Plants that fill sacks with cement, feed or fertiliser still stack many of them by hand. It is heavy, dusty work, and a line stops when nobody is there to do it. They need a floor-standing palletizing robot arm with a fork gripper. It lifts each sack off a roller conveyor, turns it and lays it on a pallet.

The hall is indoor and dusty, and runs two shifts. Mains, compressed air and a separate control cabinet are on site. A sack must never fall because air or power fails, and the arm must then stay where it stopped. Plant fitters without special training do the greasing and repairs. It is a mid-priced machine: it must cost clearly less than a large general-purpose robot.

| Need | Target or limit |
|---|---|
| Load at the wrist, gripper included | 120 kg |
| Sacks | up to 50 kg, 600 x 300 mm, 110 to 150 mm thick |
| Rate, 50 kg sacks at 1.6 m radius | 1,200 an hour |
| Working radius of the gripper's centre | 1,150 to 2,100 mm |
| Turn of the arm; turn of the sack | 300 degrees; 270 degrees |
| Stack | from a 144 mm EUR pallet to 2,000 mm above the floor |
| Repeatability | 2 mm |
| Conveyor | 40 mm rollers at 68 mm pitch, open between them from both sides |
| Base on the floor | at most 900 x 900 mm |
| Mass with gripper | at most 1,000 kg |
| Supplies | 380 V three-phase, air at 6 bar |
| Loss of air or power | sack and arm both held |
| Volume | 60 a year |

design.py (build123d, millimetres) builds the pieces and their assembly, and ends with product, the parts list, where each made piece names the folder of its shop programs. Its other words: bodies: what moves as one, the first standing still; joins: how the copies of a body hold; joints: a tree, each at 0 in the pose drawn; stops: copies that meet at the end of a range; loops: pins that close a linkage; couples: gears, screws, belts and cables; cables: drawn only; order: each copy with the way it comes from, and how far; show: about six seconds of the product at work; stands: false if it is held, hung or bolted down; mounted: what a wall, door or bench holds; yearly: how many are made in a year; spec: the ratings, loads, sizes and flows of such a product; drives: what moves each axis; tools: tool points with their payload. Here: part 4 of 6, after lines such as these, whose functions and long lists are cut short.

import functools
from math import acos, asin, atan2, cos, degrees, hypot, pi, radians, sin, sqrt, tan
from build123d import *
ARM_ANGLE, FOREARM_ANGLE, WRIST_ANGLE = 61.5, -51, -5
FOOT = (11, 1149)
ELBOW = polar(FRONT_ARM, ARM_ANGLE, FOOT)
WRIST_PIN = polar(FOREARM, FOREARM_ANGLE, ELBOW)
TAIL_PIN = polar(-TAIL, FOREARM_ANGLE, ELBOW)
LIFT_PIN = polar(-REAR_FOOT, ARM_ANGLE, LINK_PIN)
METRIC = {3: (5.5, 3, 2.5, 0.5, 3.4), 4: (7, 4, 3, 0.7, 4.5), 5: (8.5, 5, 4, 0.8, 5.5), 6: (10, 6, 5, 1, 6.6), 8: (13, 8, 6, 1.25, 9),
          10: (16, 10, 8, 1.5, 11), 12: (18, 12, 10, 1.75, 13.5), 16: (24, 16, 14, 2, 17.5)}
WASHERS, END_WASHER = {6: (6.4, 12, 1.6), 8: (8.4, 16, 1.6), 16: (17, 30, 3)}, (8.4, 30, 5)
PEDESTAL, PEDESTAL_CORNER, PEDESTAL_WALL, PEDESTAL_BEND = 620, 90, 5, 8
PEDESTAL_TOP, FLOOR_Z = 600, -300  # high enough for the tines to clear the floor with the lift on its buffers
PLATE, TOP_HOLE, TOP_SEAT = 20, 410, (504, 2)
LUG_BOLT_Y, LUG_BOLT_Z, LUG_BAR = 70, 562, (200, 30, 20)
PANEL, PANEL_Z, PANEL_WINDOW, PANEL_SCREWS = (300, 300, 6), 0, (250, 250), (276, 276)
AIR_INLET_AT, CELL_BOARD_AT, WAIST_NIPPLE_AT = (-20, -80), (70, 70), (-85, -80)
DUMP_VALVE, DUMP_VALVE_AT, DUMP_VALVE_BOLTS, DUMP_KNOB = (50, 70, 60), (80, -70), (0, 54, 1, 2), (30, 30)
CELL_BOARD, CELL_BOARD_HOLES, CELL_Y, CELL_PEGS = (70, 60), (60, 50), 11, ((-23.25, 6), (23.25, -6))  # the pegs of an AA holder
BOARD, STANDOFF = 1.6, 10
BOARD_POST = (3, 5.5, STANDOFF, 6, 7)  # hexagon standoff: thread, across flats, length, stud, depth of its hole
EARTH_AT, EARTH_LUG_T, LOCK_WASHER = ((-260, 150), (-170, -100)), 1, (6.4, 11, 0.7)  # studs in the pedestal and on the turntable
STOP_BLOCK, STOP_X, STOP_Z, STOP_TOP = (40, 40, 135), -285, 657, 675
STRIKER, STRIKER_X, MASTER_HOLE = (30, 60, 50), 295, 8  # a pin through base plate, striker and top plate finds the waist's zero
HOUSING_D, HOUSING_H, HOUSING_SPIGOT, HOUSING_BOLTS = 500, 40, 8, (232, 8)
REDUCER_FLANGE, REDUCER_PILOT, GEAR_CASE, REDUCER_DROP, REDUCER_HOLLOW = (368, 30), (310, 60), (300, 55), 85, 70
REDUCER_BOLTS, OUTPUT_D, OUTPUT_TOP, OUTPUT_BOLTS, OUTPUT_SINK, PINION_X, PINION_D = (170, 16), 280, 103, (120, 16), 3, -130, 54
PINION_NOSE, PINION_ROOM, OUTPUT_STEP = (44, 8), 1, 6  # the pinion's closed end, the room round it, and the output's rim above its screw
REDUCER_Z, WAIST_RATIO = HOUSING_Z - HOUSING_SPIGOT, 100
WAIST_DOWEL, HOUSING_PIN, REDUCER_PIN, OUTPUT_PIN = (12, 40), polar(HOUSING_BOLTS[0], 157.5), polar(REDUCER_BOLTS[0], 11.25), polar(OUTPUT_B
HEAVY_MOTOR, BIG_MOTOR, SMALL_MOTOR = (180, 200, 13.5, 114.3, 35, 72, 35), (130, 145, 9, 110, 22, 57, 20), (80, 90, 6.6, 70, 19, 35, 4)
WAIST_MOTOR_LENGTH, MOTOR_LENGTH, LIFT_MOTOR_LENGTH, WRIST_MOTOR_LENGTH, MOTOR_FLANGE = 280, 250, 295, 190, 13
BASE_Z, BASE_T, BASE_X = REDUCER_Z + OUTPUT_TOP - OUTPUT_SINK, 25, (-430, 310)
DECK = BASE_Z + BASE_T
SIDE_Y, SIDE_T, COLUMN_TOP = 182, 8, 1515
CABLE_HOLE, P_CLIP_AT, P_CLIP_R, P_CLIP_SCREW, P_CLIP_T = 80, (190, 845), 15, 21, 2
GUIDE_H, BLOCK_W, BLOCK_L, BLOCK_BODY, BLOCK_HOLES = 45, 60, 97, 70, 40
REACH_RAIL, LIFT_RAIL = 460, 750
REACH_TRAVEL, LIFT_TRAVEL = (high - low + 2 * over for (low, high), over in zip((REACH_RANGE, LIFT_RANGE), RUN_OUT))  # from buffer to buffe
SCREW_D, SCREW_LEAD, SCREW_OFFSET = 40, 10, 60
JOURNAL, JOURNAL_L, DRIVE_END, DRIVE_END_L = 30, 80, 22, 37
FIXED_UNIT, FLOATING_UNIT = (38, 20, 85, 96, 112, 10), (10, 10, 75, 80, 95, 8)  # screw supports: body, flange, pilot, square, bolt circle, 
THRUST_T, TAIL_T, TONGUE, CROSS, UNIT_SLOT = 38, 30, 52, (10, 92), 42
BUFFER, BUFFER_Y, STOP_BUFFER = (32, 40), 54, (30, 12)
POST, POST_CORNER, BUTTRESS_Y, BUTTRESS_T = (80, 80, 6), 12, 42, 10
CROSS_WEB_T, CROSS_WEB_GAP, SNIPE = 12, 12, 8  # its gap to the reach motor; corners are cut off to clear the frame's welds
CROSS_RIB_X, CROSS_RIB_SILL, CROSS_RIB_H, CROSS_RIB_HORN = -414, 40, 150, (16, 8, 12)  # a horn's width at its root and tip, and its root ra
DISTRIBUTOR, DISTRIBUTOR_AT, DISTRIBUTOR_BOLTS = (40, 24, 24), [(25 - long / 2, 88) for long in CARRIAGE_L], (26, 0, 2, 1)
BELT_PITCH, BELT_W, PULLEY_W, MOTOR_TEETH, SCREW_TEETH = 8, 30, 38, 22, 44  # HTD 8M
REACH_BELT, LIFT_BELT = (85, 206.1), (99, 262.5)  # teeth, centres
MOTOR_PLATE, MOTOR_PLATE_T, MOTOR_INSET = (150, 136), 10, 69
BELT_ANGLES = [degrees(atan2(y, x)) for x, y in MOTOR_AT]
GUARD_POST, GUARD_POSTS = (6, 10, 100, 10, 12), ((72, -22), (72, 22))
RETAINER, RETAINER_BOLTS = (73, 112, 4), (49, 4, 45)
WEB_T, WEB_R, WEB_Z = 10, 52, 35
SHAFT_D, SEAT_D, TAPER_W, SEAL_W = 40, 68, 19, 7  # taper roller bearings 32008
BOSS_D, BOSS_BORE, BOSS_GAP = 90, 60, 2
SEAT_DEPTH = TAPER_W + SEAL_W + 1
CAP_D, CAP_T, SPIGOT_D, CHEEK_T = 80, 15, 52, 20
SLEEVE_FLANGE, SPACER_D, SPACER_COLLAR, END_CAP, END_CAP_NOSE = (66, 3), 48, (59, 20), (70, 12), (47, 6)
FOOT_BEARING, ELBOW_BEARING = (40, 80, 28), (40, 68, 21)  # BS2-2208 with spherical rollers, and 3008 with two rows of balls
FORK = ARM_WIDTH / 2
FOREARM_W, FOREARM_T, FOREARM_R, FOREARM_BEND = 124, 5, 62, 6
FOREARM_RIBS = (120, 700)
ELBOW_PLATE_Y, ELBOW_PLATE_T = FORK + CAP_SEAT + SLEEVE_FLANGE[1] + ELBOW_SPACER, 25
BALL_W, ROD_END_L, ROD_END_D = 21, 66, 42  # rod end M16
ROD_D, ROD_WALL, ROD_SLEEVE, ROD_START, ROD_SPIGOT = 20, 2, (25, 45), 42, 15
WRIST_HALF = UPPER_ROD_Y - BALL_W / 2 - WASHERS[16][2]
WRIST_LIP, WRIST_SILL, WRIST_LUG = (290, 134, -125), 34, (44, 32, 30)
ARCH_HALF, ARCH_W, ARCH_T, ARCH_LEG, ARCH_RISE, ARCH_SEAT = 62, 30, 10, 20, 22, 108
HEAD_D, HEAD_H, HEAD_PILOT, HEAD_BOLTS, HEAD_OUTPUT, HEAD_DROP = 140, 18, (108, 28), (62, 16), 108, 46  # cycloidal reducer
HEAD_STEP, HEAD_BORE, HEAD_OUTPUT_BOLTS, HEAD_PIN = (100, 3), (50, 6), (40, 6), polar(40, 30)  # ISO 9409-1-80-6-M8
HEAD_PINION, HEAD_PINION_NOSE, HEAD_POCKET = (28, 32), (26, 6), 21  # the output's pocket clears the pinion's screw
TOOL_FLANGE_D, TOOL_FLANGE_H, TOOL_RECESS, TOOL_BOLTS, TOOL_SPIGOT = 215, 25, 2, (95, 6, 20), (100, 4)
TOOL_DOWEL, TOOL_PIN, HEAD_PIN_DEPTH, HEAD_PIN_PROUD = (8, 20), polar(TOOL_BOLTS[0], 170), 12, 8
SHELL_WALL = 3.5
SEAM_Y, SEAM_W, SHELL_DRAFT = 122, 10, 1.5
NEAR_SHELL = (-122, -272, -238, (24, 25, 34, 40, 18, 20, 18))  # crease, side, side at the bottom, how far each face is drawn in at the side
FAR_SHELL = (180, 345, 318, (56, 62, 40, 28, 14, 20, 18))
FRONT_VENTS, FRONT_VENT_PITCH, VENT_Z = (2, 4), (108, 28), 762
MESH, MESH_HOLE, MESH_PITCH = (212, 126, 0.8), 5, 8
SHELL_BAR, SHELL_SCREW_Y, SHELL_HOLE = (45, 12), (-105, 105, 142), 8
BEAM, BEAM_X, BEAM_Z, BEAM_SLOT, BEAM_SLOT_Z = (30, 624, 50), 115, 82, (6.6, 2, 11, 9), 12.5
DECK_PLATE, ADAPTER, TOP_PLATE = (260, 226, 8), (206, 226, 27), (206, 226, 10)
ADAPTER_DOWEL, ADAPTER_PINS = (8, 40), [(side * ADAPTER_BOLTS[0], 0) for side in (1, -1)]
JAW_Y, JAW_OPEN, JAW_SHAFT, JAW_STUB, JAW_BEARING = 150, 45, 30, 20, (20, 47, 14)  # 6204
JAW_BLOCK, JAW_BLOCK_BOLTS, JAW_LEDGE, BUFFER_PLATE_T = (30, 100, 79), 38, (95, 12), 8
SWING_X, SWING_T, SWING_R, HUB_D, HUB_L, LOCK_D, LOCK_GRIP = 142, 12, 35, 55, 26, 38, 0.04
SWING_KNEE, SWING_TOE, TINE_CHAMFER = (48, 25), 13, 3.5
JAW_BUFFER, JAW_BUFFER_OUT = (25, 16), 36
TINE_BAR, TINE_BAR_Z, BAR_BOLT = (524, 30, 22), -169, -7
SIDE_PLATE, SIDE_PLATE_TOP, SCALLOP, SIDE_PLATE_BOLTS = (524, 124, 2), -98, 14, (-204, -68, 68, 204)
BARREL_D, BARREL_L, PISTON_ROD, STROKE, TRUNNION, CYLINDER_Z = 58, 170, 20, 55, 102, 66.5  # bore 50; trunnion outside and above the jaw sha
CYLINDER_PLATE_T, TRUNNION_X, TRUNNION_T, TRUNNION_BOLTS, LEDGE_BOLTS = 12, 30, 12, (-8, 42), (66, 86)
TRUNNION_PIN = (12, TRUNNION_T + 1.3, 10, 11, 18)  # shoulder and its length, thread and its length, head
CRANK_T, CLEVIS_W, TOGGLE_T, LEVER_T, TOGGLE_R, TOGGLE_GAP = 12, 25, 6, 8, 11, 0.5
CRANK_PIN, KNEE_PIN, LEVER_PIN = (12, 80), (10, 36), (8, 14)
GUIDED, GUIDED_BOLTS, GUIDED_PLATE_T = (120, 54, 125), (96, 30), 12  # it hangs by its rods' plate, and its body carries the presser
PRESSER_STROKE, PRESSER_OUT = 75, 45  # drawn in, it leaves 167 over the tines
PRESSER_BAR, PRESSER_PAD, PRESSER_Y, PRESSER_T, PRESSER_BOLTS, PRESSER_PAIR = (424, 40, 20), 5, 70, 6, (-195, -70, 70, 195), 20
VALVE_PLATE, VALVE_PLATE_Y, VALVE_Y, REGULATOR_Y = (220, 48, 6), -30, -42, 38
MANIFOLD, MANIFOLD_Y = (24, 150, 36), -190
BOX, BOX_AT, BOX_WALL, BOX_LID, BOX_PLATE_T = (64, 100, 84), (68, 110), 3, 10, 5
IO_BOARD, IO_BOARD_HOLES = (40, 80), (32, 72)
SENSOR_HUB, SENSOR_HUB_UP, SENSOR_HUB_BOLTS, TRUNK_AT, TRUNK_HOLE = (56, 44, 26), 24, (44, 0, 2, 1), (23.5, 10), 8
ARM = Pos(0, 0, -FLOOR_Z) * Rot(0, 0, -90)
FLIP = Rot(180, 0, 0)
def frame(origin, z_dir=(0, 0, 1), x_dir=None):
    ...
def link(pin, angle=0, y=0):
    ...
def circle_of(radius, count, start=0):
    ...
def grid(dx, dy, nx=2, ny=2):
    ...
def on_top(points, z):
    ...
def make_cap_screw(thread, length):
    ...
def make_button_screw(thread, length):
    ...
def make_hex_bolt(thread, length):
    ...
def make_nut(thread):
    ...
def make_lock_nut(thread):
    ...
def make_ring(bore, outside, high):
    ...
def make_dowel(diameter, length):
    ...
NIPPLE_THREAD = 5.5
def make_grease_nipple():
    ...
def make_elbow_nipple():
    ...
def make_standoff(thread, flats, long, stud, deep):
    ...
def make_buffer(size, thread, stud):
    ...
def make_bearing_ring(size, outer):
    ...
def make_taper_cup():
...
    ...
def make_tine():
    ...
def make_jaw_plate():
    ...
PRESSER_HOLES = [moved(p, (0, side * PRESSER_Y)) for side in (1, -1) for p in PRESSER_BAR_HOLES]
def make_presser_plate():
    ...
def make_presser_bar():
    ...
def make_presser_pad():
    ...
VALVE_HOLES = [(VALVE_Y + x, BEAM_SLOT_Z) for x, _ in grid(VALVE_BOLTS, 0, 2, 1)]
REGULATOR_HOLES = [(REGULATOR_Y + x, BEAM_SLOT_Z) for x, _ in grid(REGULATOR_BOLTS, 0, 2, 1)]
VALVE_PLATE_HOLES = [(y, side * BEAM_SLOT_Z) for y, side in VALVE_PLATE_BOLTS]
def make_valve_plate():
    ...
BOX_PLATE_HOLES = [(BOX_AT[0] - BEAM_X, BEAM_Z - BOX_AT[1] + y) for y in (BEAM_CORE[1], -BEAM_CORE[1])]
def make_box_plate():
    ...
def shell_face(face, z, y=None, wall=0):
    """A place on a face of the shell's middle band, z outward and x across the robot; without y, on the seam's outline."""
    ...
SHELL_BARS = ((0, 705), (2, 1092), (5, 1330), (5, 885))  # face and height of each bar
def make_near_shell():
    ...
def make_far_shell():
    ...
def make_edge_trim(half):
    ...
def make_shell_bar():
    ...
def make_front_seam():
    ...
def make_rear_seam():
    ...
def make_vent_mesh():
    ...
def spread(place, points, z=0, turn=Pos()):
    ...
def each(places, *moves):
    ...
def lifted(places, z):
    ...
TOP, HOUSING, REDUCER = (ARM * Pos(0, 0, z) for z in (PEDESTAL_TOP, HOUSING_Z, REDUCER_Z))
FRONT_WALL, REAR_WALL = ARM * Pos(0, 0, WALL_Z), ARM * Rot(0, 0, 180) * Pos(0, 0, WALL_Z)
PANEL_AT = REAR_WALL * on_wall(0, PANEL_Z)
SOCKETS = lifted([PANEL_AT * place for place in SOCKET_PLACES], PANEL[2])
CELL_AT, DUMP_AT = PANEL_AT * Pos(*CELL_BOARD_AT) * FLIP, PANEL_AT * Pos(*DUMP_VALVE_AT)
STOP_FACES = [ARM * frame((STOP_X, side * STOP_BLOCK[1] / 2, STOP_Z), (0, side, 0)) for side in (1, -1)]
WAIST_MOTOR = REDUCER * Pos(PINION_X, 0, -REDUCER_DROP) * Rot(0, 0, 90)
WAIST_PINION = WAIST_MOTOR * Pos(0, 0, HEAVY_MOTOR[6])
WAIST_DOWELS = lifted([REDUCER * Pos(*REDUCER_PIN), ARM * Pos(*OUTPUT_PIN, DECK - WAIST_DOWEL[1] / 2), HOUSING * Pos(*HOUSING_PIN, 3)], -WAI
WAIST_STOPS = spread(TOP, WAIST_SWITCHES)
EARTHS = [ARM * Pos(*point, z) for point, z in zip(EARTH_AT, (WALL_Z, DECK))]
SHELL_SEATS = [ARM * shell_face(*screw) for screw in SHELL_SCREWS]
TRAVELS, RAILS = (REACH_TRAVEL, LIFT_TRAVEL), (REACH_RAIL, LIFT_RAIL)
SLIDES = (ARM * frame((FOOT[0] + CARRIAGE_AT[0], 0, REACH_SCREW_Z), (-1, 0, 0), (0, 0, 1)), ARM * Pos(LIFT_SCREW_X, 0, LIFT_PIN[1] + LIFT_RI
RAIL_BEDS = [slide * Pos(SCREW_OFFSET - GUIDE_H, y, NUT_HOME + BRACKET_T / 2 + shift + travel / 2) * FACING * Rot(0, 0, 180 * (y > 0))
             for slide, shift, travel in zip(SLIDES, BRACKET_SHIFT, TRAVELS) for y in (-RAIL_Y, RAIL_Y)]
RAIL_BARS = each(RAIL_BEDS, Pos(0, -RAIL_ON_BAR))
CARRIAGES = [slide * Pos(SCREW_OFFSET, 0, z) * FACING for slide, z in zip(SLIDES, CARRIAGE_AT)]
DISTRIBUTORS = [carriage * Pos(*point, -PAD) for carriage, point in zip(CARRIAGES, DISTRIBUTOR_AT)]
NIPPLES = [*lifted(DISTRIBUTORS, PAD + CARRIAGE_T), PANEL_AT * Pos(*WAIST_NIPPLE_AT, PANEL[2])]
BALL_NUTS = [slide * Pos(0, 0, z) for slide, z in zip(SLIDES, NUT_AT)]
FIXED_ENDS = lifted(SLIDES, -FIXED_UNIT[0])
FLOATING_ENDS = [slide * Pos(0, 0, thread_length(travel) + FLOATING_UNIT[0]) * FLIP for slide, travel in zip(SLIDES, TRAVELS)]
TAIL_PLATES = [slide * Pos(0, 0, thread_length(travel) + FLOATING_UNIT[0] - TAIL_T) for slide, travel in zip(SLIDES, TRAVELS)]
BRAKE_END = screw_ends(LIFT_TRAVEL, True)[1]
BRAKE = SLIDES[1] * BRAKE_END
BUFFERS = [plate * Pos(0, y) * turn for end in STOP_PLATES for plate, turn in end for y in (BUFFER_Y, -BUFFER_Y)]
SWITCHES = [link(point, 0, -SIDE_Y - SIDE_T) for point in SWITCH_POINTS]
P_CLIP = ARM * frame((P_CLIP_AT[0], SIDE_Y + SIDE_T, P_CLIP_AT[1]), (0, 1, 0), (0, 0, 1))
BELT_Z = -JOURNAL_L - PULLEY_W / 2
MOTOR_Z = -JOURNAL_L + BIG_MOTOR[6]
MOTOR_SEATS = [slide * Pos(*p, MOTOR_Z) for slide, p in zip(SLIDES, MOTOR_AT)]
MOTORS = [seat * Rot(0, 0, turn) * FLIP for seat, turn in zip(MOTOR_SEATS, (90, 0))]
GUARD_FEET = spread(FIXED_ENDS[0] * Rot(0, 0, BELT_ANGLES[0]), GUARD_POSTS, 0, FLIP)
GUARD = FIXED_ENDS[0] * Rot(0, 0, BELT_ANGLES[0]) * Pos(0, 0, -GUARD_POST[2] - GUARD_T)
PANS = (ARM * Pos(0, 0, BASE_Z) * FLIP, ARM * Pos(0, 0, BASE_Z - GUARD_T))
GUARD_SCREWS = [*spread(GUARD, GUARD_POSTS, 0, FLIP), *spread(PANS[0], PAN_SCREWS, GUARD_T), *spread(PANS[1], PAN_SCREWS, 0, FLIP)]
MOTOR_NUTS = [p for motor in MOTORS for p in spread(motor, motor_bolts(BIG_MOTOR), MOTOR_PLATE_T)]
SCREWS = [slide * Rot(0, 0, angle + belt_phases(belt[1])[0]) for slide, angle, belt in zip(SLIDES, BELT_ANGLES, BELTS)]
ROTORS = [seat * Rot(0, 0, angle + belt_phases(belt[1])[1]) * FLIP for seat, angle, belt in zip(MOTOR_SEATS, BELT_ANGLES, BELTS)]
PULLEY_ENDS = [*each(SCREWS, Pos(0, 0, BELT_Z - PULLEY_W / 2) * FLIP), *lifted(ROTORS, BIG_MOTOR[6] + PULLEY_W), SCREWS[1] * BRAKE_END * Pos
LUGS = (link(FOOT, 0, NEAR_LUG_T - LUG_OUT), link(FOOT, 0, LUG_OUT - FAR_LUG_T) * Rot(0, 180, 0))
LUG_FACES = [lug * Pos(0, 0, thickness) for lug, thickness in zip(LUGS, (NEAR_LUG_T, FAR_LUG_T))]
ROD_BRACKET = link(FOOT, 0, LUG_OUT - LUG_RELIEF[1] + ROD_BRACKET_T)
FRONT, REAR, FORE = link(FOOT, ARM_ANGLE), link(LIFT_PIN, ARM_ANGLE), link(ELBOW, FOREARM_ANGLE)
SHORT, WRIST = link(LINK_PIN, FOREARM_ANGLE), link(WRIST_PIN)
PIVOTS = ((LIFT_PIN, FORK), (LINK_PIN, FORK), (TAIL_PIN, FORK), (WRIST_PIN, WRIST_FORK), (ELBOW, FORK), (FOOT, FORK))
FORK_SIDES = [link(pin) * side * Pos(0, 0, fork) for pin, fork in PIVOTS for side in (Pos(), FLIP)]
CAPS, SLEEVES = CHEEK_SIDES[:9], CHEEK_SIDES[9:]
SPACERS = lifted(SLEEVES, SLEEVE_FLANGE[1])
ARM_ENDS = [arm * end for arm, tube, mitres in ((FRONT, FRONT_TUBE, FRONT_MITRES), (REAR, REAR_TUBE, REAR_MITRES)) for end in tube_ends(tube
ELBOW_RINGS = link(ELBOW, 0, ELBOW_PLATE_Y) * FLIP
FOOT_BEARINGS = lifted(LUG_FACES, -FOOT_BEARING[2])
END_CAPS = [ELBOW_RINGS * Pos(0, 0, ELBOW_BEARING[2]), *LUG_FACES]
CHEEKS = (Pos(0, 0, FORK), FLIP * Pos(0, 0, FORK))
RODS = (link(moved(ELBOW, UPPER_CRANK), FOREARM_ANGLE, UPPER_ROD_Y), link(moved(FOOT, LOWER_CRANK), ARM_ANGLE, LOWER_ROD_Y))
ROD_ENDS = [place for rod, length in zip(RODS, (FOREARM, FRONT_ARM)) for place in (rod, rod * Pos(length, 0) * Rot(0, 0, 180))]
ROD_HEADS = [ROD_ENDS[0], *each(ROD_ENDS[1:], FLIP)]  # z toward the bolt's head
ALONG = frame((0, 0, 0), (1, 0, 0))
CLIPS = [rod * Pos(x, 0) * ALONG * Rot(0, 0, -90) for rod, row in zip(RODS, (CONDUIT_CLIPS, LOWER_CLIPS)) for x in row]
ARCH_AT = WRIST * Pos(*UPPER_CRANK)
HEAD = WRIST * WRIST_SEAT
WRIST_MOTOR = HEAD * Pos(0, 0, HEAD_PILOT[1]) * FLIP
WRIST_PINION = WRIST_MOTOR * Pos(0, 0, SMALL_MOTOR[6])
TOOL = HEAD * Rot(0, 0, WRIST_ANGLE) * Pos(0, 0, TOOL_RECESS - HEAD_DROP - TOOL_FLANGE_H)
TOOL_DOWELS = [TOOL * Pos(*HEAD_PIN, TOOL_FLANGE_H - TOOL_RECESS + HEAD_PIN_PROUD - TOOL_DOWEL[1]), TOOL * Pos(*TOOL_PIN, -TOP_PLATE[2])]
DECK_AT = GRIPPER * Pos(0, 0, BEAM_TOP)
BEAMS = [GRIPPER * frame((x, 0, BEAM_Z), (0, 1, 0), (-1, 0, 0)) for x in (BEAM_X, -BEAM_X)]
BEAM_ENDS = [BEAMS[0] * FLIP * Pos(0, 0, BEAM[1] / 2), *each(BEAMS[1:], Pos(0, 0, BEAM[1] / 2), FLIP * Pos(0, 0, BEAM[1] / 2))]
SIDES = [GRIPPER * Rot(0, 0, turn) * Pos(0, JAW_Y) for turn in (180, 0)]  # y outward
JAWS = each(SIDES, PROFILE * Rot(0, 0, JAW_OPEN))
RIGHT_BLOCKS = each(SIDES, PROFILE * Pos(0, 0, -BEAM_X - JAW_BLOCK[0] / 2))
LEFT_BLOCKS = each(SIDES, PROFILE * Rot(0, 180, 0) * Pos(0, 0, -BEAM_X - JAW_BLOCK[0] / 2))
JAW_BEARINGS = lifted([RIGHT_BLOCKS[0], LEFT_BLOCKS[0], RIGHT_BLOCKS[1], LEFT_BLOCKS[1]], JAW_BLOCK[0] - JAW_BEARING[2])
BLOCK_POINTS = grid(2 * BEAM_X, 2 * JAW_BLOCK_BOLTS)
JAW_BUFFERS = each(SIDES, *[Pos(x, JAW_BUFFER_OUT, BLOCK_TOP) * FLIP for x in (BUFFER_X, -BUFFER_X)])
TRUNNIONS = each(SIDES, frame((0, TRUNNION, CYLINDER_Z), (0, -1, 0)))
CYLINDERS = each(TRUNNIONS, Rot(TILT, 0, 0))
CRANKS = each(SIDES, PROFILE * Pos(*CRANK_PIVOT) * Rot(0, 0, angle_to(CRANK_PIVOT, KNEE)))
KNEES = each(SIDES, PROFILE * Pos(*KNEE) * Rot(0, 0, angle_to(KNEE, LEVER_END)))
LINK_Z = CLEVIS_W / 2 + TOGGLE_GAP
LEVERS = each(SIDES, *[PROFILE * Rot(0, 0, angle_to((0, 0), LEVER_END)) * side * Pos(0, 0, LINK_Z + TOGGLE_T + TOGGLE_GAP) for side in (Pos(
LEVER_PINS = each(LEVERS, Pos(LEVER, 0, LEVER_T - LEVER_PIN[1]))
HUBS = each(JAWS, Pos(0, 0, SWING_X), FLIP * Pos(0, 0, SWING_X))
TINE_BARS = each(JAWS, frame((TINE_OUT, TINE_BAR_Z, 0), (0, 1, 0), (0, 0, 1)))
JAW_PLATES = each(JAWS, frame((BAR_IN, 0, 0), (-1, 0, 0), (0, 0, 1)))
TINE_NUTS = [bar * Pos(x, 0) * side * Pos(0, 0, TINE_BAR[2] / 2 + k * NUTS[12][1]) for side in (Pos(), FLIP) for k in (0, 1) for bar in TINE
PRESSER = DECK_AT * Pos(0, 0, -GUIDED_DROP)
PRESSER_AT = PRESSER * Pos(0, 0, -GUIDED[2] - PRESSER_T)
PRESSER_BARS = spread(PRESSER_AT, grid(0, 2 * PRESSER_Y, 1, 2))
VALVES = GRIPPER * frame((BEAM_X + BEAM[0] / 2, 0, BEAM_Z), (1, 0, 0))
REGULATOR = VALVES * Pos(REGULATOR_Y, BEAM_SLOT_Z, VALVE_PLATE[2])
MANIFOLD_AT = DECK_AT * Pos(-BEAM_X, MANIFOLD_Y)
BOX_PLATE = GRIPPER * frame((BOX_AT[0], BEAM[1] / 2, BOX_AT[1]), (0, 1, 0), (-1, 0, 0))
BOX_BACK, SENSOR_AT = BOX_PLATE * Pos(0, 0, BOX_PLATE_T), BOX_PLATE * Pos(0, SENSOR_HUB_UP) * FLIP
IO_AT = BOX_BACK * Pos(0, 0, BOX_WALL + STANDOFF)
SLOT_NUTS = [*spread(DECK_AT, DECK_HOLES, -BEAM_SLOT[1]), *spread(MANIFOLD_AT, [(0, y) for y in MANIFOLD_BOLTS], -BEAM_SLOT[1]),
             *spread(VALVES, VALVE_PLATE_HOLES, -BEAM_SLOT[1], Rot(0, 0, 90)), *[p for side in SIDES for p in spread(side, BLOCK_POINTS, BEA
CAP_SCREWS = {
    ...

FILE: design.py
    "Pulley screw": (8, 20, lifted(PULLEY_ENDS, END_WASHER[2])),
    "Clip screw": (6, 10, [P_CLIP * Pos(P_CLIP_SCREW, 0, P_CLIP_T)]),
    "Retainer screw": (6, 16, spread(LUG_FACES[0], circle_of(*RETAINER_BOLTS), RETAINER[2])),
    "Cap screw": (12, 40, lifted(CAPS, CAP_T)),
    "End cap screw": (12, 30, lifted(END_CAPS, END_CAP[1])),
    "Elbow rod screw": (16, 45, lifted([ROD_HEADS[0], ROD_HEADS[3]], BALL_W / 2)),
    "Wrist rod screw": (16, 70, lifted(ROD_HEADS[1:2], BALL_W / 2)),
    "Foot rod screw": (16, 40, lifted(ROD_HEADS[2:3], BALL_W / 2)),
    "Arch screw": (16, 50, [ARCH_AT * Pos(0, 0, WRIST_HALF + ARCH_CAP[1])]),
    "Wrist reducer screw": (6, 30, spread(HEAD, circle_of(*HEAD_BOLTS), -HEAD_H, FLIP)),
    "Wrist motor screw": (6, 25, spread(WRIST_MOTOR, motor_bolts(SMALL_MOTOR), -MOTOR_FLANGE, FLIP)),
    "Wrist pinion screw": (6, 16, lifted([WRIST_PINION], HEAD_PINION[1] + HEAD_PINION_NOSE[1])),  # set with thread locker
    "Tool flange screw": (8, 40, spread(TOOL, circle_of(*HEAD_OUTPUT_BOLTS), -TOOL_SPIGOT[1], FLIP)),
    "Tool plate screw": (10, 35, spread(TOOL, circle_of(*TOOL_BOLTS), TOOL_FLANGE_H)),
    "Adapter screw": (8, 45, spread(TOOL, ADAPTER_HOLES)),
    "Deck screw": (6, 16, spread(DECK_AT, DECK_HOLES, DECK_PLATE[2])),
    "Guided cylinder screw": (8, 20, spread(DECK_AT, grid(*GUIDED_BOLTS), DECK_PLATE[2])),
    "Presser screw": (8, 16, spread(PRESSER_AT, grid(*GUIDED_BOLTS), 0, FLIP)),
    "Presser bar screw": (6, 16, spread(PRESSER_AT, PRESSER_HOLES, PRESSER_T)),
    "Jaw block screw": (6, 45, [p for side in SIDES for p in spread(side, BLOCK_POINTS, BLOCK_TOP - BLOCK_GRIP, FLIP)]),
    "Ledge screw": (6, 25, [p for side in SIDES for p in spread(side, LEDGE_HOLES, JAW_LEDGE[1] + CYLINDER_PLATE_T)]),
    "Trunnion screw": (6, 25, [p for side in SIDES for p in spread(side, TRUNNION_HOLES, JAW_LEDGE[1], FLIP)]),
    "Tine bar screw": (6, 35, each(TINE_BARS, *[Pos(x, BAR_BOLT, -TINE_BAR[2] / 2) * FLIP for x in (BUFFER_X, -BUFFER_X)])),
    "Toe screw": (6, 25, each(TINE_BARS, *[frame((x, TINE_BAR[1] / 2 + SWING_TOE, 0), (0, 1, 0)) for x in (BUFFER_X, -BUFFER_X)])),
    "Valve plate screw": (6, 14, spread(VALVES, VALVE_PLATE_HOLES, VALVE_PLATE[2])),
    "Valve screw": (4, 20, spread(VALVES, VALVE_HOLES, VALVE_PLATE[2] + 14)),
    "Regulator screw": (4, 10, spread(VALVES, REGULATOR_HOLES, VALVE_PLATE[2] + 4)),
    "Manifold screw": (6, 35, spread(MANIFOLD_AT, [(0, y) for y in MANIFOLD_BOLTS], MANIFOLD[2] - MANIFOLD_SINK)),
    "Box plate screw": (6, 16, spread(BOX_PLATE, BOX_PLATE_HOLES, BOX_PLATE_T)),
    "Sensor hub screw": (4, 30, spread(SENSOR_AT, grid(*SENSOR_HUB_BOLTS), SENSOR_HUB[2])),
    "Lid screw": (4, 20, spread(BOX_BACK, BOX_POSTS, BOX[2] + BOX_LID)),
}


def placed(shape, places):
    return [place * shape for place in places]


def screws(name):
    thread, length, places = CAP_SCREWS[name]
    return placed(make_cap_screw(thread, length), places)


if __name__ == "__main__":
    assembly = Compound(children=[
        ARM * Pos(0, 0, FLOOR_Z) * make_floor_plate(),  # Floor plate-1
        FRONT_WALL * make_front_wall(),  # Front wall-1
        REAR_WALL * make_rear_wall(),  # Rear wall-1
        TOP * Pos(0, 0, -PLATE) * make_top_plate(),  # Top plate-1
        FRONT_WALL * on_wall(0, LUG_BOLT_Z) * Pos(0, 0, -PEDESTAL_WALL - LUG_BAR[2]) * make_lug_bar(),  # Lug bar-1
        *placed(make_hex_bolt(16, 30), [FRONT_WALL * on_wall(y, LUG_BOLT_Z) * Pos(0, 0, WASHERS[16][2]) for y in (LUG_BOLT_Y, -LUG_BOLT_Y)]),  # Lug bolt
        *placed(make_ring(*WASHERS[16]), [FRONT_WALL * on_wall(y, LUG_BOLT_Z) for y in (LUG_BOLT_Y, -LUG_BOLT_Y)]),  # Lug washer
        ARM * Pos(STOP_X, 0, STOP_TOP - STOP_BLOCK[2]) * make_stop_block(),  # Stop block-1
        *placed(make_buffer(STOP_BUFFER, 8, 15), STOP_FACES),  # Waist buffer
        *placed(make_waist_switch(), WAIST_STOPS),  # Waist switch
        PANEL_AT * make_connector_panel(),  # Connector panel-1
        *placed(make_socket(), SOCKETS),  # Socket
        PANEL_AT * Pos(*AIR_INLET_AT, PANEL[2]) * make_gland(16, 16),  # Air inlet-1
        PANEL_AT * Pos(*AIR_INLET_AT) * FLIP * make_nut(16),  # Inlet nut-1
        DUMP_AT * make_dump_valve(),  # Dump valve-1
        CELL_AT * Pos(0, 0, STANDOFF) * make_cell_board(),  # Cell board-1
        *placed(make_standoff(*BOARD_POST), [*spread(CELL_AT, grid(*CELL_BOARD_HOLES)), *spread(IO_AT, grid(*IO_BOARD_HOLES), -STANDOFF)]),  # Standoff
        HOUSING * make_waist_housing(),  # Waist housing-1
        HOUSING * Pos(0, 0, HOUSING_H) * make_collar(),  # Collar-1
        REDUCER * make_waist_reducer(),  # Waist reducer-1
        REDUCER * make_waist_output(),  # Waist output-1
        WAIST_PINION * make_input_gear(PINION_D, PULLEY_W, HEAVY_MOTOR, PINION_NOSE),  # Waist pinion-1
        *placed(make_dowel(*WAIST_DOWEL), WAIST_DOWELS),  # Waist dowel
        WAIST_MOTOR * make_motor(HEAVY_MOTOR, WAIST_MOTOR_LENGTH),  # Waist motor-1
        WAIST_MOTOR * make_motor_shaft(HEAVY_MOTOR, WAIST_MOTOR_LENGTH),  # Waist rotor-1
        MOTORS[0] * make_motor(BIG_MOTOR, MOTOR_LENGTH),  # Servo motor-1
        ROTORS[0] * make_motor_shaft(BIG_MOTOR, MOTOR_LENGTH),  # Servo rotor-1
        MOTORS[1] * make_motor(BIG_MOTOR, LIFT_MOTOR_LENGTH),  # Lift motor-1
        ROTORS[1] * make_motor_shaft(BIG_MOTOR, LIFT_MOTOR_LENGTH),  # Lift rotor-1
        ARM * Pos(0, 0, BASE_Z) * make_base_plate(),  # Base plate-1
        ARM * Pos(STRIKER_X, 0, BASE_Z) * make_striker(),  # Striker-1
        *placed(make_side_plate(), [link((0, 0), 0, y) for y in (-SIDE_Y, SIDE_Y + SIDE_T)]),  # Side plate
        *placed(make_reach_bar(), RAIL_BARS[:2]),  # Reach bar
        *placed(make_lift_bar(), RAIL_BARS[2:]),  # Lift bar
        *placed(make_thrust_plate(), FIXED_ENDS),  # Thrust plate
        *placed(make_tail_plate(), TAIL_PLATES),  # Tail plate
        *placed(make_reach_post(), [link((0, 0), 0, y) for y in (-BUTTRESS_Y, BUTTRESS_Y + BUTTRESS_T)]),  # Reach post
        FIXED_ENDS[0] * Pos(0, 0, (THRUST_T - CROSS_WEB_T) / 2) * make_cross_web(),  # Cross web-1
        ARM * frame((CROSS_RIB_X, 0, DECK), (1, 0, 0)) * make_cross_rib(),  # Cross rib-1
        FIXED_ENDS[1] * Pos(POST[0] / 2 - TAIL_BACK, 0, THRUST_T) * make_lift_post(),  # Lift post-1
        *placed(make_motor_plate(), lifted(MOTOR_SEATS, -MOTOR_PLATE_T)),  # Motor plate
        *placed(make_shell_bar(), [ARM * shell_face(*bar, wall=SHELL_WALL) * Rot(90, 0, 0) * Pos(0, 0, -SHELL_BAR[1] / 2) for bar in SHELL_BARS]),  # Shell bar
        *placed(make_rail(REACH_RAIL), RAIL_BEDS[:2]),  # Reach rail
        *placed(make_rail(LIFT_RAIL), RAIL_BEDS[2:]),  # Lift rail
        *placed(make_guide_block(), spread(CARRIAGES[0], BLOCKS[0], -GUIDE_H)),  # Reach block
        *placed(make_guide_block(), spread(CARRIAGES[1], BLOCKS[1], -GUIDE_H)),  # Lift block
        CARRIAGES[0] * make_carriage_plate(),  # Carriage plate-1
        CARRIAGES[1] * make_lift_plate(),  # Lift plate-1
        *placed(make_distributor(), DISTRIBUTORS),  # Grease distributor
        *placed(make_grease_nipple(), NIPPLES),  # Grease nipple
        *placed(make_nut_bracket(), BALL_NUTS),  # Nut bracket

        SCREWS[0] * make_ball_screw(REACH_TRAVEL, False),  # Reach screw-1
        SCREWS[1] * make_ball_screw(LIFT_TRAVEL, True),  # Lift screw-1
        BALL_NUTS[0] * make_ball_nut(),  # Reach nut-1
        BALL_NUTS[1] * make_ball_nut(),  # Lift nut-1
        *placed(make_screw_support(FIXED_UNIT, FIXED_ROWS), FIXED_ENDS),  # Fixed support
        *placed(make_fixed_sleeve(), FIXED_ENDS),  # Fixed support sleeve
        *placed(make_screw_support(FLOATING_UNIT, FLOATING_ROWS), FLOATING_ENDS),  # Floating support
        *placed(make_floating_sleeve(), FLOATING_ENDS),  # Floating support ring
        BRAKE * make_screw_brake(),  # Screw brake-1
        SCREWS[1] * BRAKE_END * make_brake_rotor(),  # Brake rotor-1
        *placed(make_buffer(BUFFER, 8, 15), BUFFERS),  # Slide buffer
        *placed(make_limit_switch(), SWITCHES),  # Limit switch
        ARM * Pos(0, 0, DECK) * make_cable_bush(),  # Cable bush-1
        P_CLIP * make_p_clip(),  # P-clip-1
        *placed(make_pulley(SCREW_TEETH, DRIVE_END), lifted(SCREWS, BELT_Z)),  # Screw pulley
        *placed(make_pulley(MOTOR_TEETH, BIG_MOTOR[4]), lifted(ROTORS, MOTOR_Z - BELT_Z)),  # Motor pulley
        *placed(make_ring(*END_WASHER), PULLEY_ENDS),  # Pulley washer
        SLIDES[0] * Rot(0, 0, BELT_ANGLES[0]) * Pos(0, 0, BELT_Z - BELT_W / 2) * make_belt(*REACH_BELT),  # Reach belt-1
        SLIDES[1] * Rot(0, 0, BELT_ANGLES[1]) * Pos(0, 0, BELT_Z - BELT_W / 2) * make_belt(*LIFT_BELT),  # Lift belt-1
        *placed(make_ring(*WASHERS[8]), MOTOR_NUTS),  # Motor washer
        *placed(make_lock_nut(8), lifted(MOTOR_NUTS, WASHERS[8][2])),  # Motor nut
        *placed(make_standoff(*GUARD_POST), GUARD_FEET),  # Guard post
        GUARD * make_belt_guard(),  # Belt guard-1
        PANS[0] * make_near_pan(),  # Near pan-1
        PANS[1] * make_far_pan(),  # Far pan-1
        *placed(make_button_screw(6, 10), GUARD_SCREWS),  # Guard screw
        LUGS[0] * make_near_lug(),  # Near lug-1
        LUGS[1] * make_far_lug(),  # Far lug-1
        LUG_FACES[0] * make_bearing_retainer(),  # Bearing retainer-1
        ROD_BRACKET * make_rod_bracket(),  # Rod bracket-1
        *placed(make_lift_web(), [link(LIFT_PIN, 0, y) for y in (-WEB_Z, WEB_Z + WEB_T)]),  # Lift web
        *placed(make_link_web(), [SHORT * Pos(0, 0, z) for z in (WEB_Z, -WEB_Z - WEB_T)]),  # Link web
        *placed(make_boss(), [link(pin) for pin, fork in PIVOTS if fork == FORK]),  # Boss
        WRIST * make_wrist_boss(),  # Wrist boss-1
        *placed(make_taper_cup(), lifted(FORK_SIDES, -BOSS_GAP - SEAT_DEPTH)),  # Taper cup
        *placed(make_taper_cone(), lifted(FORK_SIDES, -BOSS_GAP - SEAT_DEPTH)),  # Taper cone
        *placed(make_shaft_seal(), lifted(FORK_SIDES, -BOSS_GAP - SEAL_W)),  # Pivot seal
        *placed(make_cone_spacer(), [link(pin) for pin, fork in PIVOTS if fork == FORK]),  # Cone spacer
        WRIST * make_wrist_spacer(),  # Wrist spacer-1
        *placed(make_pivot_shaft(), [link(pin, 0, PIVOT_SHAFT / 2) for pin, _ in PIVOTS[:3]]),  # Pivot shaft
        link(WRIST_PIN, 0, WRIST_SHAFT / 2) * make_wrist_shaft(),  # Wrist shaft-1
        link(ELBOW, 0, ELBOW_SHAFT - PIVOT_SHAFT / 2) * make_elbow_shaft(),  # Elbow shaft-1
        link(FOOT, 0, FOOT_SHAFT / 2) * make_foot_shaft(),  # Foot shaft-1
        *placed(make_pivot_cap(), CAPS),  # Pivot cap
        *placed(make_pivot_sleeve(), SLEEVES),  # Pivot sleeve
        SPACERS[0] * make_elbow_spacer(),  # Elbow spacer-1
        *placed(make_spacer(), SPACERS[1:]),  # Spacer
        *placed(make_end_cap(), END_CAPS),  # End cap
        ELBOW_RINGS * make_bearing_ring(ELBOW_BEARING, True),  # Elbow outer ring-1
        ELBOW_RINGS * make_bearing_ring(ELBOW_BEARING, False),  # Elbow inner ring-1
        *placed(make_bearing_ring(FOOT_BEARING, True), FOOT_BEARINGS),  # Foot outer ring
        *placed(make_bearing_ring(FOOT_BEARING, False), FOOT_BEARINGS),  # Foot inner ring
        FRONT * make_front_tube(),  # Front tube-1
        REAR * make_rear_tube(),  # Rear tube-1
        *placed(make_mitre_lid(), [ARM_ENDS[0], *ARM_ENDS[2:]]),  # Mitre lid
        ARM_ENDS[1] * make_square_lid(),  # Square lid-1
        FRONT * Pos(0, 0, -FORK) * make_gable(),  # Gable-1
        *placed(make_front_foot_cheek(), each([FRONT], *CHEEKS)),  # Front foot cheek
        *placed(make_front_top_cheek(), each([link(ELBOW, ARM_ANGLE + 180)], *CHEEKS)),  # Front top cheek
        *placed(make_rear_foot_cheek(), each([REAR], *CHEEKS)),  # Rear foot cheek
        *placed(make_rear_top_cheek(), each([link(TAIL_PIN, ARM_ANGLE + 180)], *CHEEKS)),  # Rear top cheek
        *placed(make_forearm_side(), [FORE * Pos(0, 0, z) for z in (FOREARM_INSIDE / 2, -FOREARM_W / 2)]),  # Forearm side
        FORE * Pos(0, 0, -FOREARM_INSIDE / 2) * make_forearm_back(),  # Forearm back-1
        FORE * Pos(0, 0, -FOREARM_INSIDE / 2) * make_forearm_belly(),  # Forearm belly-1
        *placed(make_forearm_rib(), [FORE * Pos(x, FOREARM_T - FOREARM_R) * ALONG for x in FOREARM_RIBS]),  # Forearm rib
        link(ELBOW, 0, ELBOW_PLATE_Y + ELBOW_PLATE_T) * make_elbow_plate(),  # Elbow plate-1
        RODS[0] * Pos(ROD_TUBE_START, 0) * ALONG * make_upper_rod(),  # Upper rod-1
        RODS[1] * Pos(ROD_TUBE_START, 0) * ALONG * make_lower_rod(),  # Lower rod-1
        *placed(make_rod_sleeve(), each(ROD_ENDS, Pos(ROD_TUBE_START, 0) * ALONG * FLIP)),  # Rod sleeve
        *placed(make_nut(16), each(ROD_ENDS, Pos(ROD_START, 0) * ALONG * FLIP)),  # Jam nut
        *placed(make_rod_end(), ROD_ENDS),  # Rod end
        *placed(make_rod_end_ball(), ROD_ENDS),  # Rod end ball
        *placed(make_ring(*WASHERS[16]), lifted(ROD_HEADS, -BALL_W / 2 - WASHERS[16][2])),  # Rod washer
        *placed(make_conduit_clip(), CLIPS),  # Conduit clip
        WRIST * make_wrist_housing(),  # Wrist housing-1
        ARCH_AT * frame((ARCH_W / 2, 0, 0), (-1, 0, 0), (0, 0, 1)) * make_wrist_arch(),  # Wrist arch-1
        ARCH_AT * Pos(0, 0, WRIST_HALF) * make_arch_cap(),  # Arch cap-1
        WRIST * frame((WRIST_LUG_X, WRIST_LUG[2] / 2, 0), (0, 1, 0)) * make_gland(16, 38),  # Whip gland-1
        HEAD * make_wrist_reducer(),  # Wrist reducer-1
        HEAD * HEAD_PORT * make_elbow_nipple(),  # Elbow nipple-1
        HEAD * Rot(0, 0, WRIST_ANGLE) * make_wrist_output(),  # Wrist output-1
        WRIST_PINION * make_input_gear(*HEAD_PINION, SMALL_MOTOR, HEAD_PINION_NOSE),  # Wrist pinion-1
        WRIST_MOTOR * make_motor(SMALL_MOTOR, WRIST_MOTOR_LENGTH),  # Wrist motor-1
        WRIST_MOTOR * make_motor_shaft(SMALL_MOTOR, WRIST_MOTOR_LENGTH),  # Wrist rotor-1
        TOOL * make_tool_flange(),  # Tool flange-1
        *placed(make_dowel(*TOOL_DOWEL), TOOL_DOWELS),  # Tool dowel
        TOOL * Pos(0, 0, -TOP_PLATE[2]) * make_tool_plate(),  # Tool plate-1
        DECK_AT * Pos(0, 0, DECK_PLATE[2]) * make_adapter(),  # Adapter-1
        *placed(make_dowel(*ADAPTER_DOWEL), spread(DECK_AT, ADAPTER_PINS, DECK_PLATE[2] + (ADAPTER[2] - ADAPTER_DOWEL[1]) / 2)),  # Adapter dowel
        DECK_AT * make_deck_plate(),  # Deck plate-1
        BEAMS[0] * make_near_beam(),  # Near beam-1
        BEAMS[1] * make_far_beam(),  # Far beam-1
        *placed(make_beam_cap(), BEAM_ENDS),  # Beam cap
        *placed(make_slot_nut(), SLOT_NUTS),  # Slot nut
        *placed(make_right_block(), RIGHT_BLOCKS),  # Right block
        *placed(make_left_block(), LEFT_BLOCKS),  # Left block
        *placed(make_bearing_ring(JAW_BEARING, True), JAW_BEARINGS),  # Jaw outer ring
        *placed(make_bearing_ring(JAW_BEARING, False), JAW_BEARINGS),  # Jaw inner ring
        *placed(make_buffer_plate(), each(SIDES, Pos(0, 0, BLOCK_TOP), Pos(0, 0, BLOCK_TOP + BUFFER_PLATE_T) * Rot(0, 180, 0))),  # Buffer plate
        *placed(make_buffer(JAW_BUFFER, 10, 55), JAW_BUFFERS),  # Jaw buffer
        *placed(make_nut(10), each(JAW_BUFFERS, FLIP * Pos(0, 0, BUFFER_PLATE_T) * Rot(0, 0, 30))),  # Buffer nut
        *placed(make_cylinder_plate(), lifted(SIDES, JAW_LEDGE[1])),  # Cylinder plate
        *placed(make_trunnion_bracket(), each(TRUNNIONS, *[frame((x, 0, 0), (-1, 0, 0), (0, 0, 1)) for x in (TRUNNION_X + TRUNNION_T, -TRUNNION_X)])),  # Trunnion bracket
        *placed(make_shoulder_screw(*TRUNNION_PIN), each(CYLINDERS, *[frame((side * BARREL_D / 2, 0, 0), (side, 0, 0)) for side in (1, -1)])),  # Trunnion pin
        *placed(make_jaw_cylinder(), CYLINDERS),  # Jaw cylinder
        *placed(make_piston_rod(), CYLINDERS),  # Piston rod
        *placed(make_flow_control(), each(CYLINDERS, *[frame((0, BARREL_D / 2, z), (0, 1, 0)) * Rot(0, 0, 180) for z in AIR_PORTS])),  # Flow control
        *placed(make_toggle_crank(), lifted(CRANKS, -CRANK_T / 2)),  # Toggle crank
        *placed(make_dowel(*CRANK_PIN), lifted(CRANKS, -CRANK_PIN[1] / 2)),  # Crank pin
        *placed(make_toggle_link(), each(KNEES, Pos(0, 0, LINK_Z), FLIP * Pos(0, 0, LINK_Z))),  # Toggle link
        *placed(make_dowel(*KNEE_PIN), lifted(KNEES, -KNEE_PIN[1] / 2)),  # Knee pin
        *placed(make_dowel(*LEVER_PIN), LEVER_PINS),  # Lever pin
        *placed(make_jaw_shaft(), JAWS),  # Jaw shaft
        *placed(make_lever(), LEVERS),  # Lever
        *placed(make_swing_arm(), each(JAWS, Pos(0, 0, SWING_X), Pos(0, 0, -SWING_X - SWING_T))),  # Swing arm
        *placed(make_swing_hub(), HUBS),  # Swing hub
        *placed(make_locking_sleeve(), lifted(HUBS, HUB_L - 2)),  # Locking sleeve
        *placed(make_tine_bar(), TINE_BARS),  # Tine bar
        *placed(make_tine(), each(JAWS, *[Pos(0, 0, z) for z in TINE_ROW])),  # Tine
        *placed(make_nut(12), TINE_NUTS),  # Tine nut
        *placed(make_jaw_plate(), JAW_PLATES),  # Jaw plate
        *placed(make_button_screw(5, 12), each(JAW_PLATES, *[Pos(x, TINE_BAR_Z, SIDE_PLATE[2]) for x in SIDE_PLATE_BOLTS])),  # Jaw plate screw
        PRESSER * make_guided_cylinder(),  # Presser cylinder-1
        PRESSER * CHECK_PORT * make_check_valve(),  # Check valve-1
        DECK_AT * make_guided_plate(),  # Presser slide-1
        PRESSER_AT * make_presser_plate(),  # Presser plate-1
        *placed(make_presser_bar(), PRESSER_BARS),  # Presser bar
        *placed(make_presser_pad(), lifted(PRESSER_BARS, -PRESSER_BAR[2])),  # Presser pad
        VALVES * make_valve_plate(),  # Valve plate-1
        VALVES * Pos(VALVE_Y, BEAM_SLOT_Z, VALVE_PLATE[2]) * make_valve_bank(),  # Valve bank-1
        REGULATOR * make_regulator(),  # Regulator-1
        REGULATOR * Pos(0, -34, 40) * make_gauge(),  # Gauge-1
        MANIFOLD_AT * make_manifold(),  # Manifold-1
        BOX_PLATE * make_box_plate(),  # Box plate-1
        SENSOR_AT * make_sensor_hub(),  # Sensor hub-1
        BOX_BACK * make_box(),  # Junction box-1
        BOX_BACK * Pos(0, 0, BOX[2]) * make_box_lid(),  # Box lid-1
        *placed(make_gland(20, 8), [BOX_BACK * place for place in BOX_GLANDS]),  # Box gland
        IO_AT * make_gripper_board(),  # Gripper board-1
        ARM * make_near_shell(),  # Near shell-1
        ARM * make_far_shell(),  # Far shell-1
        ARM * make_edge_trim(NEAR_SHELL),  # Near trim-1
        ARM * make_edge_trim(FAR_SHELL),  # Far trim-1
        link((0, 0), 0, SEAM_Y + SEAM_W / 2) * make_front_seam(),  # Front seam-1
        link((0, 0), 0, SEAM_Y + SEAM_W / 2) * make_rear_seam(),  # Rear seam-1
        ARM * shell_face(0, VENT_Z + 6, 0, SHELL_WALL + MESH[2]) * make_vent_mesh(),  # Vent mesh-1
        *placed(make_ring(*WASHERS[6]), SHELL_SEATS),  # Shell washer
        *placed(make_button_screw(6, 16), lifted(SHELL_SEATS, WASHERS[6][2])),  # Shell screw
        *placed(make_earth_lug(), EARTHS),  # Earth lug
        *placed(make_ring(*LOCK_WASHER), lifted(EARTHS, EARTH_LUG_T)),  # Lock washer
        *screws("Earth screw"),  # Earth screw
        *screws("Panel screw"),  # Panel screw
        *screws("Socket screw"),  # Socket screw
        *screws("Board screw"),  # Board screw
        *screws("Dump valve screw"),  # Dump valve screw
        *screws("Housing screw"),  # Housing screw
        *screws("Reducer screw"),  # Reducer screw
        *screws("Waist motor screw"),  # Waist motor screw
        *screws("Waist pinion screw"),  # Waist pinion screw
        *screws("Frame screw"),  # Frame screw
        *screws("Reach rail screw"),  # Reach rail screw
        *screws("Lift rail screw"),  # Lift rail screw
        *screws("Block screw"),  # Block screw
        *screws("Distributor screw"),  # Distributor screw
        *screws("Nut screw"),  # Nut screw
        *screws("Fixed support screw"),  # Fixed support screw
        *screws("Floating support screw"),  # Floating support screw
        *screws("Brake screw"),  # Brake screw
        *screws("Motor screw"),  # Motor screw
        *screws("Pulley screw"),  # Pulley screw
        *screws("Clip screw"),  # Clip screw
        *screws("Retainer screw"),  # Retainer screw
        *screws("Cap screw"),  # Cap screw
        *screws("End cap screw"),  # End cap screw
        *screws("Elbow rod screw"),  # Elbow rod screw
        *screws("Wrist rod screw"),  # Wrist rod screw
        *screws("Foot rod screw"),  # Foot rod screw
        *screws("Arch screw"),  # Arch screw
        *screws("Wrist reducer screw"),  # Wrist reducer screw
        *screws("Wrist motor screw"),  # Wrist motor screw
        *screws("Wrist pinion screw"),  # Wrist pinion screw
        *screws("Tool flange screw"),  # Tool flange screw
        *screws("Tool plate screw"),  # Tool plate screw
        *screws("Adapter screw"),  # Adapter screw
        *screws("Deck screw"),  # Deck screw
        *screws("Guided cylinder screw"),  # Guided cylinder screw
        *screws("Presser screw"),  # Presser screw
        *screws("Presser bar screw"),  # Presser bar screw
        *screws("Jaw block screw"),  # Jaw block screw
        *screws("Ledge screw"),  # Ledge screw
        *screws("Trunnion screw"),  # Trunnion screw
        *screws("Tine bar screw"),  # Tine bar screw
        *screws("Toe screw"),  # Toe screw
        *screws("Valve plate screw"),  # Valve plate screw
        *screws("Valve screw"),  # Valve screw
        *screws("Regulator screw"),  # Regulator screw
        *screws("Manifold screw"),  # Manifold screw
        *screws("Box plate screw"),  # Box plate screw
        *screws("Sensor hub screw"),  # Sensor hub screw
        *screws("Lid screw"),  # Lid screw
    ])


# ---------------------------------------------------------------- The product
def some(name, *numbers):
    return [f"{name}-{k}" for k in numbers]


def run(name, last, first=1):
    return some(name, *range(first, last + 1))


def one(*names):
    return [f"{name}-1" for name in names]


def every(*names):
    return [copy for name in names for copy in run(name, len(CAP_SCREWS[name][2]))]


def xyz(vector):
    return [round(v, 3) for v in vector]


def at(place, x=0, y=0, z=0):
    return xyz((place * Pos(x, y, z)).position)


def way(place, x=0, y=0, z=1):
    return [round(v, 6) for v in (place * Pos(x, y, z)).position - place.position]


def thread(male, size, places, depth, pitch=None):
    return [{"male": male, "d": size, "pitch": pitch or METRIC[size][3], "from": at(place), "to": at(place, z=-depth)} for place in places]


def female(*holes):
    return thread(False, *holes)


def male(*shanks):
    return thread(True, *shanks)


ORANGE, BLACK, BLUE, GREY = "#e0640f paint", "#101216 paint", "#14246e paint", "#9aa0a0 paint"
S235, S355, C45, ALUMINIUM, STAINLESS = "mild steel S235", "structural steel S355", "steel C45", "aluminium 6061-T6", "stainless steel 304"

MADE = {
    (S235, BLACK): ("Floor plate", "Front wall", "Rear wall", "Top plate", "Lug bar", "Stop block", "Connector panel", "Waist housing", "Collar", "Forearm side", "Forearm back", "Forearm belly", "Forearm rib",
                    "Boss", "Wrist boss", "Link web", "Lift web", "Carriage plate", "Lift plate", "Nut bracket", "Near lug", "Far lug", "Bearing retainer", "Rod bracket", "Upper rod", "Lower rod", "Rod sleeve"),
    (S235, ORANGE): ("Base plate", "Striker", "Side plate", "Reach bar", "Lift bar", "Tail plate", "Reach post", "Cross web", "Cross rib", "Lift post", "Motor plate", "Shell bar", "Front tube", "Rear tube", "Mitre lid",
                     "Square lid", "Gable", "Front foot cheek", "Front top cheek", "Rear foot cheek", "Rear top cheek", "Elbow plate", "Pivot cap", "End cap", "Arch cap", "Swing arm"),
    (S355, ORANGE): ("Thrust plate", "Swing hub"),
    (S355, "blackened steel"): ("Cone spacer", "Wrist spacer"),
    (C45, "blackened steel"): ("Pivot shaft", "Wrist shaft", "Elbow shaft", "Foot shaft", "Pivot sleeve", "Spacer", "Elbow spacer"),
    ("steel DC01", BLACK): ("Belt guard", "Near pan", "Far pan"),
    (S235, "zinc steel"): ("Jaw shaft", "Lever"),
    ("aluminium A356", ORANGE): ("Wrist housing",),
    (ALUMINIUM, ORANGE): ("Wrist arch", "Tool flange"),
    (ALUMINIUM, BLUE): ("Adapter",),
    (ALUMINIUM, "aluminium"): ("Tool plate", "Deck plate", "Right block", "Left block", "Buffer plate", "Cylinder plate", "Trunnion bracket", "Tine bar", "Presser plate", "Valve plate", "Box plate"),
    ("aluminium 6063-T6", "aluminium"): ("Near beam", "Far beam"),
    (STAINLESS, "stainless steel"): ("Tine", "Jaw plate", "Vent mesh"),
    (ALUMINIUM, "#c9c09a paint"): ("Presser bar",),
    ("phosphor bronze", "bronze"): ("Toggle crank", "Toggle link"),
    ("ABS", "#e0640f plastic"): ("Near shell", "Far shell"),
    ("rubber EPDM", "black rubber"): ("Front seam", "Rear seam", "Presser pad"),
    ("FR4", "green"): ("Cell board", "Gripper board"),
}


def unit(name, grams, finish="steel", material="steel", threads=(), **more):
    return {"bought": name, "grams": grams, "finish": finish, "material": material, **({"threads": list(threads)} if threads else {}), **more}


def standard(name, finish="zinc steel"):
    return {"bought": name, "finish": finish}


WAIST_GEAR = f"hollow cycloidal reducer with main bearings for 8,800 N m of tilt, centre gear and input pinion, {WAIST_RATIO}:1, 1,960 N m"
WRIST_GEAR = "cycloidal reducer with cross roller output bearing, flange ISO 9409-1-80-6-M8 and input gear, 81:1, 160 N m"
WAIST_SERVO, SERVO, LIFT_SERVO, WRIST_SERVO = (f"AC servo motor 380 V {rating} with 24 V holding brake and 17-bit absolute encoder"
                                               for rating in ("5 kW 23.9 N m 2,000 rpm", "2 kW 7.7 N m 2,500 rpm", "4.5 kW 14.3 N m 3,000 rpm", "0.75 kW 2.4 N m 3,000 rpm"))
TAPER, ROD_END, SCREW_BRAKE = "taper roller bearing 32008", "rod end M16 male, ISO 12240-4 K", "spring-applied brake 40 N m, 24 V 30 W"
REACH_GUIDE, LIFT_GUIDE = (f"profile rail guide size 30 x {length} with two blocks, double wipers and scrapers" for length in RAILS)
REACH_DRIVE, LIFT_DRIVE = (f"ball screw {SCREW_D}x{SCREW_LEAD} with flanged nut and wipers, Ca 86 kN, {travel} travel, ends machined" for travel in TRAVELS)
FIXED, FLOATING = "flanged screw support, bore 30, with needle and axial roller bearing ZARN 3080, Ca 92 kN, and lock nut", "flanged screw support, bore 30, with floating ball bearing"
JAW_AIR, PRESSER_AIR = f"air cylinder bore 50 stroke {STROKE} with rod clevis and two reed switches", f"guided air cylinder bore 40 stroke {PRESSER_STROKE} with two reed switches"
BOX_NAME = "junction box ABS with lid"
WAIST_SHAFT_TAP, SHAFT_TAP, WRIST_SHAFT_TAP = (female(shaft_tap(size)[0], [Pos(0, 0, size[5])], shaft_tap(size)[1]) for size in (HEAVY_MOTOR, BIG_MOTOR, SMALL_MOTOR))
BOUGHT = {
    "Lug bolt": standard("ISO4017 M16x30"), "Lug washer": standard("ISO7089 M16"), "Rod washer": standard("ISO7089 M16"), "Jam nut": standard("ISO4035 M16"), "Motor nut": standard("ISO7040 M8"),
    "Motor washer": standard("ISO7089 M8"), "Buffer nut": standard("ISO4032 M10"), "Tine nut": standard("ISO4032 M12", "stainless steel"),
    "Jaw plate screw": standard("ISO7380 M5x12", "stainless steel"), "Shell screw": standard("ISO7380 M6x16", "stainless steel"),
    "Pulley washer": unit("shaft end washer 8.4x30x5", 25, "zinc steel"), "Shell washer": standard("ISO7089 M6", "stainless steel"),
    "Earth lug": unit("ring terminal M6 for 6 mm2", 3, "zinc steel", "copper"), "Lock washer": unit("toothed lock washer DIN 6798 A 6.4", 0.4, "zinc steel"),
    **{name: unit(f"hexagon standoff M{size}x{long} male-female", grams, metal, metal, male(size, [Pos()], stud) + female(size, [Pos(0, 0, long)], deep))
       for name, (size, _, long, stud, deep), grams, metal in (("Standoff", BOARD_POST, 2, "brass"), ("Guard post", GUARD_POST, 60, "steel"))},
    "Guard screw": standard("ISO7380 M6x10"),
    **{name: standard("ISO2338 {}x{}".format(*size), "steel") for name, size in (("Waist dowel", WAIST_DOWEL), ("Tool dowel", TOOL_DOWEL), ("Adapter dowel", ADAPTER_DOWEL))},
    **{name: unit("hardened dowel pin {}x{}".format(*size), grams) for name, size, grams in (("Crank pin", CRANK_PIN, 70), ("Knee pin", KNEE_PIN, 22), ("Lever pin", LEVER_PIN, 5))},
    **{name: unit(f"grease nipple DIN 71412 {form} M6", grams, finish, threads=male(6, [Pos()], NIPPLE_THREAD))
       for name, form, grams, finish in (("Grease nipple", "A", 3, "zinc steel"), ("Elbow nipple", "C", 10, "blackened steel"))},
    "Grease distributor": unit("progressive grease distributor with five outlets for 4 mm tube", 160, "zinc steel", threads=female(6, on_top(grid(*DISTRIBUTOR_BOLTS), 0), 12)),
    "Dump valve": unit("3/2 solenoid dump valve 24 V, open to exhaust without current, with lockable knob and silencer", 480, "red plastic", "aluminium", female(6, on_top(grid(*DUMP_VALVE_BOLTS), 0), 12)),
    "Screw brake": unit(SCREW_BRAKE, 2900, "blackened steel"), "Brake rotor": unit(SCREW_BRAKE, 420),
    **{name: unit(f"rubber edge trim, {metres} m", 25 * metres, "black rubber", "rubber") for name, metres in (("Near trim", 2), ("Far trim", 1.2))},
    "Waist buffer": unit("polyurethane buffer 30x12 M8", 26, "black rubber", "rubber", male(8, [Pos()], 15)),
    "Slide buffer": unit("polyurethane buffer 32x40 M8, 95 Shore A, 12 kN at 12 mm", 55, "black rubber", "rubber", male(8, [Pos()], 15)),
    "Jaw buffer": unit("rubber stop screw 25x16 M10x55", 45, "zinc steel", "rubber", male(10, [Pos()], 55)),  # the three buffers have steel studs
    "Socket": unit("heavy-duty panel socket size 16 B with modular inserts, keyed, 500 V 40 A", 190, GREY, "aluminium"),
    "Air inlet": unit("bulkhead push-in fitting M16x1.5 for 8 mm tube", 35, "nickel", "brass", male(16, [Pos()], 16, 1.5)),
    "Inlet nut": standard("ISO4035 M16x1.5"),
    "Whip gland": unit("gland M16x1.5 with a long thread", 55, "nickel", "brass", male(16, [Pos()], 38, 1.5)),
    "Cable bush": unit("rubber cable bush for an 80 mm hole", 45, "black rubber", "rubber"), "P-clip": unit("P-clip 25 mm, rubber-lined steel, M6", 18, "zinc steel"),
    "Box gland": unit("cable gland M20x1.5", 25, "nickel", "brass", male(20, [Pos()], 8, 1.5)),
    "Waist reducer": unit(WAIST_GEAR, 27000, "blackened steel", threads=female(12, on_top(circle_of(*REDUCER_BOLTS), 0), REDUCER_FLANGE[1])
                          + female(12, [Pos(PINION_X + x, y, -REDUCER_DROP) * FLIP for x, y in motor_bolts(HEAVY_MOTOR)], 24)),
    "Waist output": unit(WAIST_GEAR, 35000, threads=female(12, on_top(circle_of(*OUTPUT_BOLTS), OUTPUT_TOP), 26)),
